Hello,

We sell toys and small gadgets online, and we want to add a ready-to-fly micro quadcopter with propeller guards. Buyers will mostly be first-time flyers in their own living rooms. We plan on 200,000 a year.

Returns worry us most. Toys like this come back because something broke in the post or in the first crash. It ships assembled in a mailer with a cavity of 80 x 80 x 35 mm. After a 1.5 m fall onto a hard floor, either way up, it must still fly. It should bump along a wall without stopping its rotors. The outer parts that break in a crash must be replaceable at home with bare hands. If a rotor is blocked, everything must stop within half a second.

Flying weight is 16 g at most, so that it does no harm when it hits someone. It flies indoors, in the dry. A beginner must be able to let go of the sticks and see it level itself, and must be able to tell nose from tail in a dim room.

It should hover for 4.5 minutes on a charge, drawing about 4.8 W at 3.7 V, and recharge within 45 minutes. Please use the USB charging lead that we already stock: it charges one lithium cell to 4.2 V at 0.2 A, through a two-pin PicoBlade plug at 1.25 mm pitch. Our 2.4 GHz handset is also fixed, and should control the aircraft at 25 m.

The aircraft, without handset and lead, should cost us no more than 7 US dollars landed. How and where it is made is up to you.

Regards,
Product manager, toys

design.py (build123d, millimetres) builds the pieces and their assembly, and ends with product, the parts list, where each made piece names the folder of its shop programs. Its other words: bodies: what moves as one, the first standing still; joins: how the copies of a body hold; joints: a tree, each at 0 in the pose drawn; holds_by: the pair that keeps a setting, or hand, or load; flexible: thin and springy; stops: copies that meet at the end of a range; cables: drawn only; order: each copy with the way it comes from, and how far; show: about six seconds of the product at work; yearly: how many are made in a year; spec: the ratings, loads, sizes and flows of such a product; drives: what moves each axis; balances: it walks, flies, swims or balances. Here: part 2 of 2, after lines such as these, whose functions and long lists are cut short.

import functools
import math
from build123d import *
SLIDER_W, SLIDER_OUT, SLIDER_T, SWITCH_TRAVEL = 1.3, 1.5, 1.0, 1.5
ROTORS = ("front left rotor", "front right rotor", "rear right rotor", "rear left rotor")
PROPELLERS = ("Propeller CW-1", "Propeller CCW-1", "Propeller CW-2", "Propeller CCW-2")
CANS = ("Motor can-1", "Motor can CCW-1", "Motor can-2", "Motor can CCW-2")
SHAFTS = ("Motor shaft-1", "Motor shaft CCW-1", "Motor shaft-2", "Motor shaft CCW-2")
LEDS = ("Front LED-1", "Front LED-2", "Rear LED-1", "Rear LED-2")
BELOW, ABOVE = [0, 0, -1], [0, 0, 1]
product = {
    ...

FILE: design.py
    # The antenna is soldered on with the socket. Each motor goes in with its leads toward its arm, and they are soldered at once.
    # The cell lies beside the board while its leads are soldered to the bare underside; then the foam goes on, and the cell is folded onto it
    "order": [
        {"put": ["Canopy-1"]},
        {"group": "board", "steps": [
            {"put": ["Main board-1"]},
            {"put": list(LEDS), "from": BELOW, "travel": 5},
            {"put": ["Switch body-1", "Switch slider-1"], "from": BELOW, "travel": 5},
            {"put": ["Charging socket-1"], "from": ABOVE, "travel": 5}]},
        {"put": ["@board"], "from": BELOW, "travel": 10},
        *[{"put": [can, shaft], "from": BELOW, "travel": 15} for can, shaft in zip(CANS, SHAFTS)],
        {"put": ["Foam pad-1"], "from": BELOW, "travel": 10},
        {"put": ["Cell pouch-1", "Cell protection-1"], "from": BELOW, "travel": 12},
        {"put": ["Lower shell-1"], "from": BELOW, "travel": 15},
        {"put": [f"Screw-{k}" for k in range(1, 5)], "from": BELOW, "travel": 12},
        {"put": ["Guard-1"], "from": ABOVE, "travel": 10},
        {"put": list(PROPELLERS), "from": ABOVE, "travel": 10},
        *[{"put": [skid], "from": BELOW, "travel": 12} for skid in ("Skid left-1", "Skid right-1")],
    ],
    "show": [
        {"move": {"power switch": SWITCH_TRAVEL}, "seconds": 0.4},
        {"move": {"power switch": 0}, "light": True, "seconds": 0.5},
        *[{"move": {rotor: turns * 360 * hand for rotor, hand in zip(ROTORS, (-1, 1, -1, 1))}, "seconds": seconds, "steady": True}
          for turns, seconds in ((1, 1.2), (5, 1.6), (14, 2.3))],
    ],
    "spec": {"size": [70, 70, 28], "grams": 15, "volts": 3.7, "watts": 4.8, "run_hours": 0.075},
}
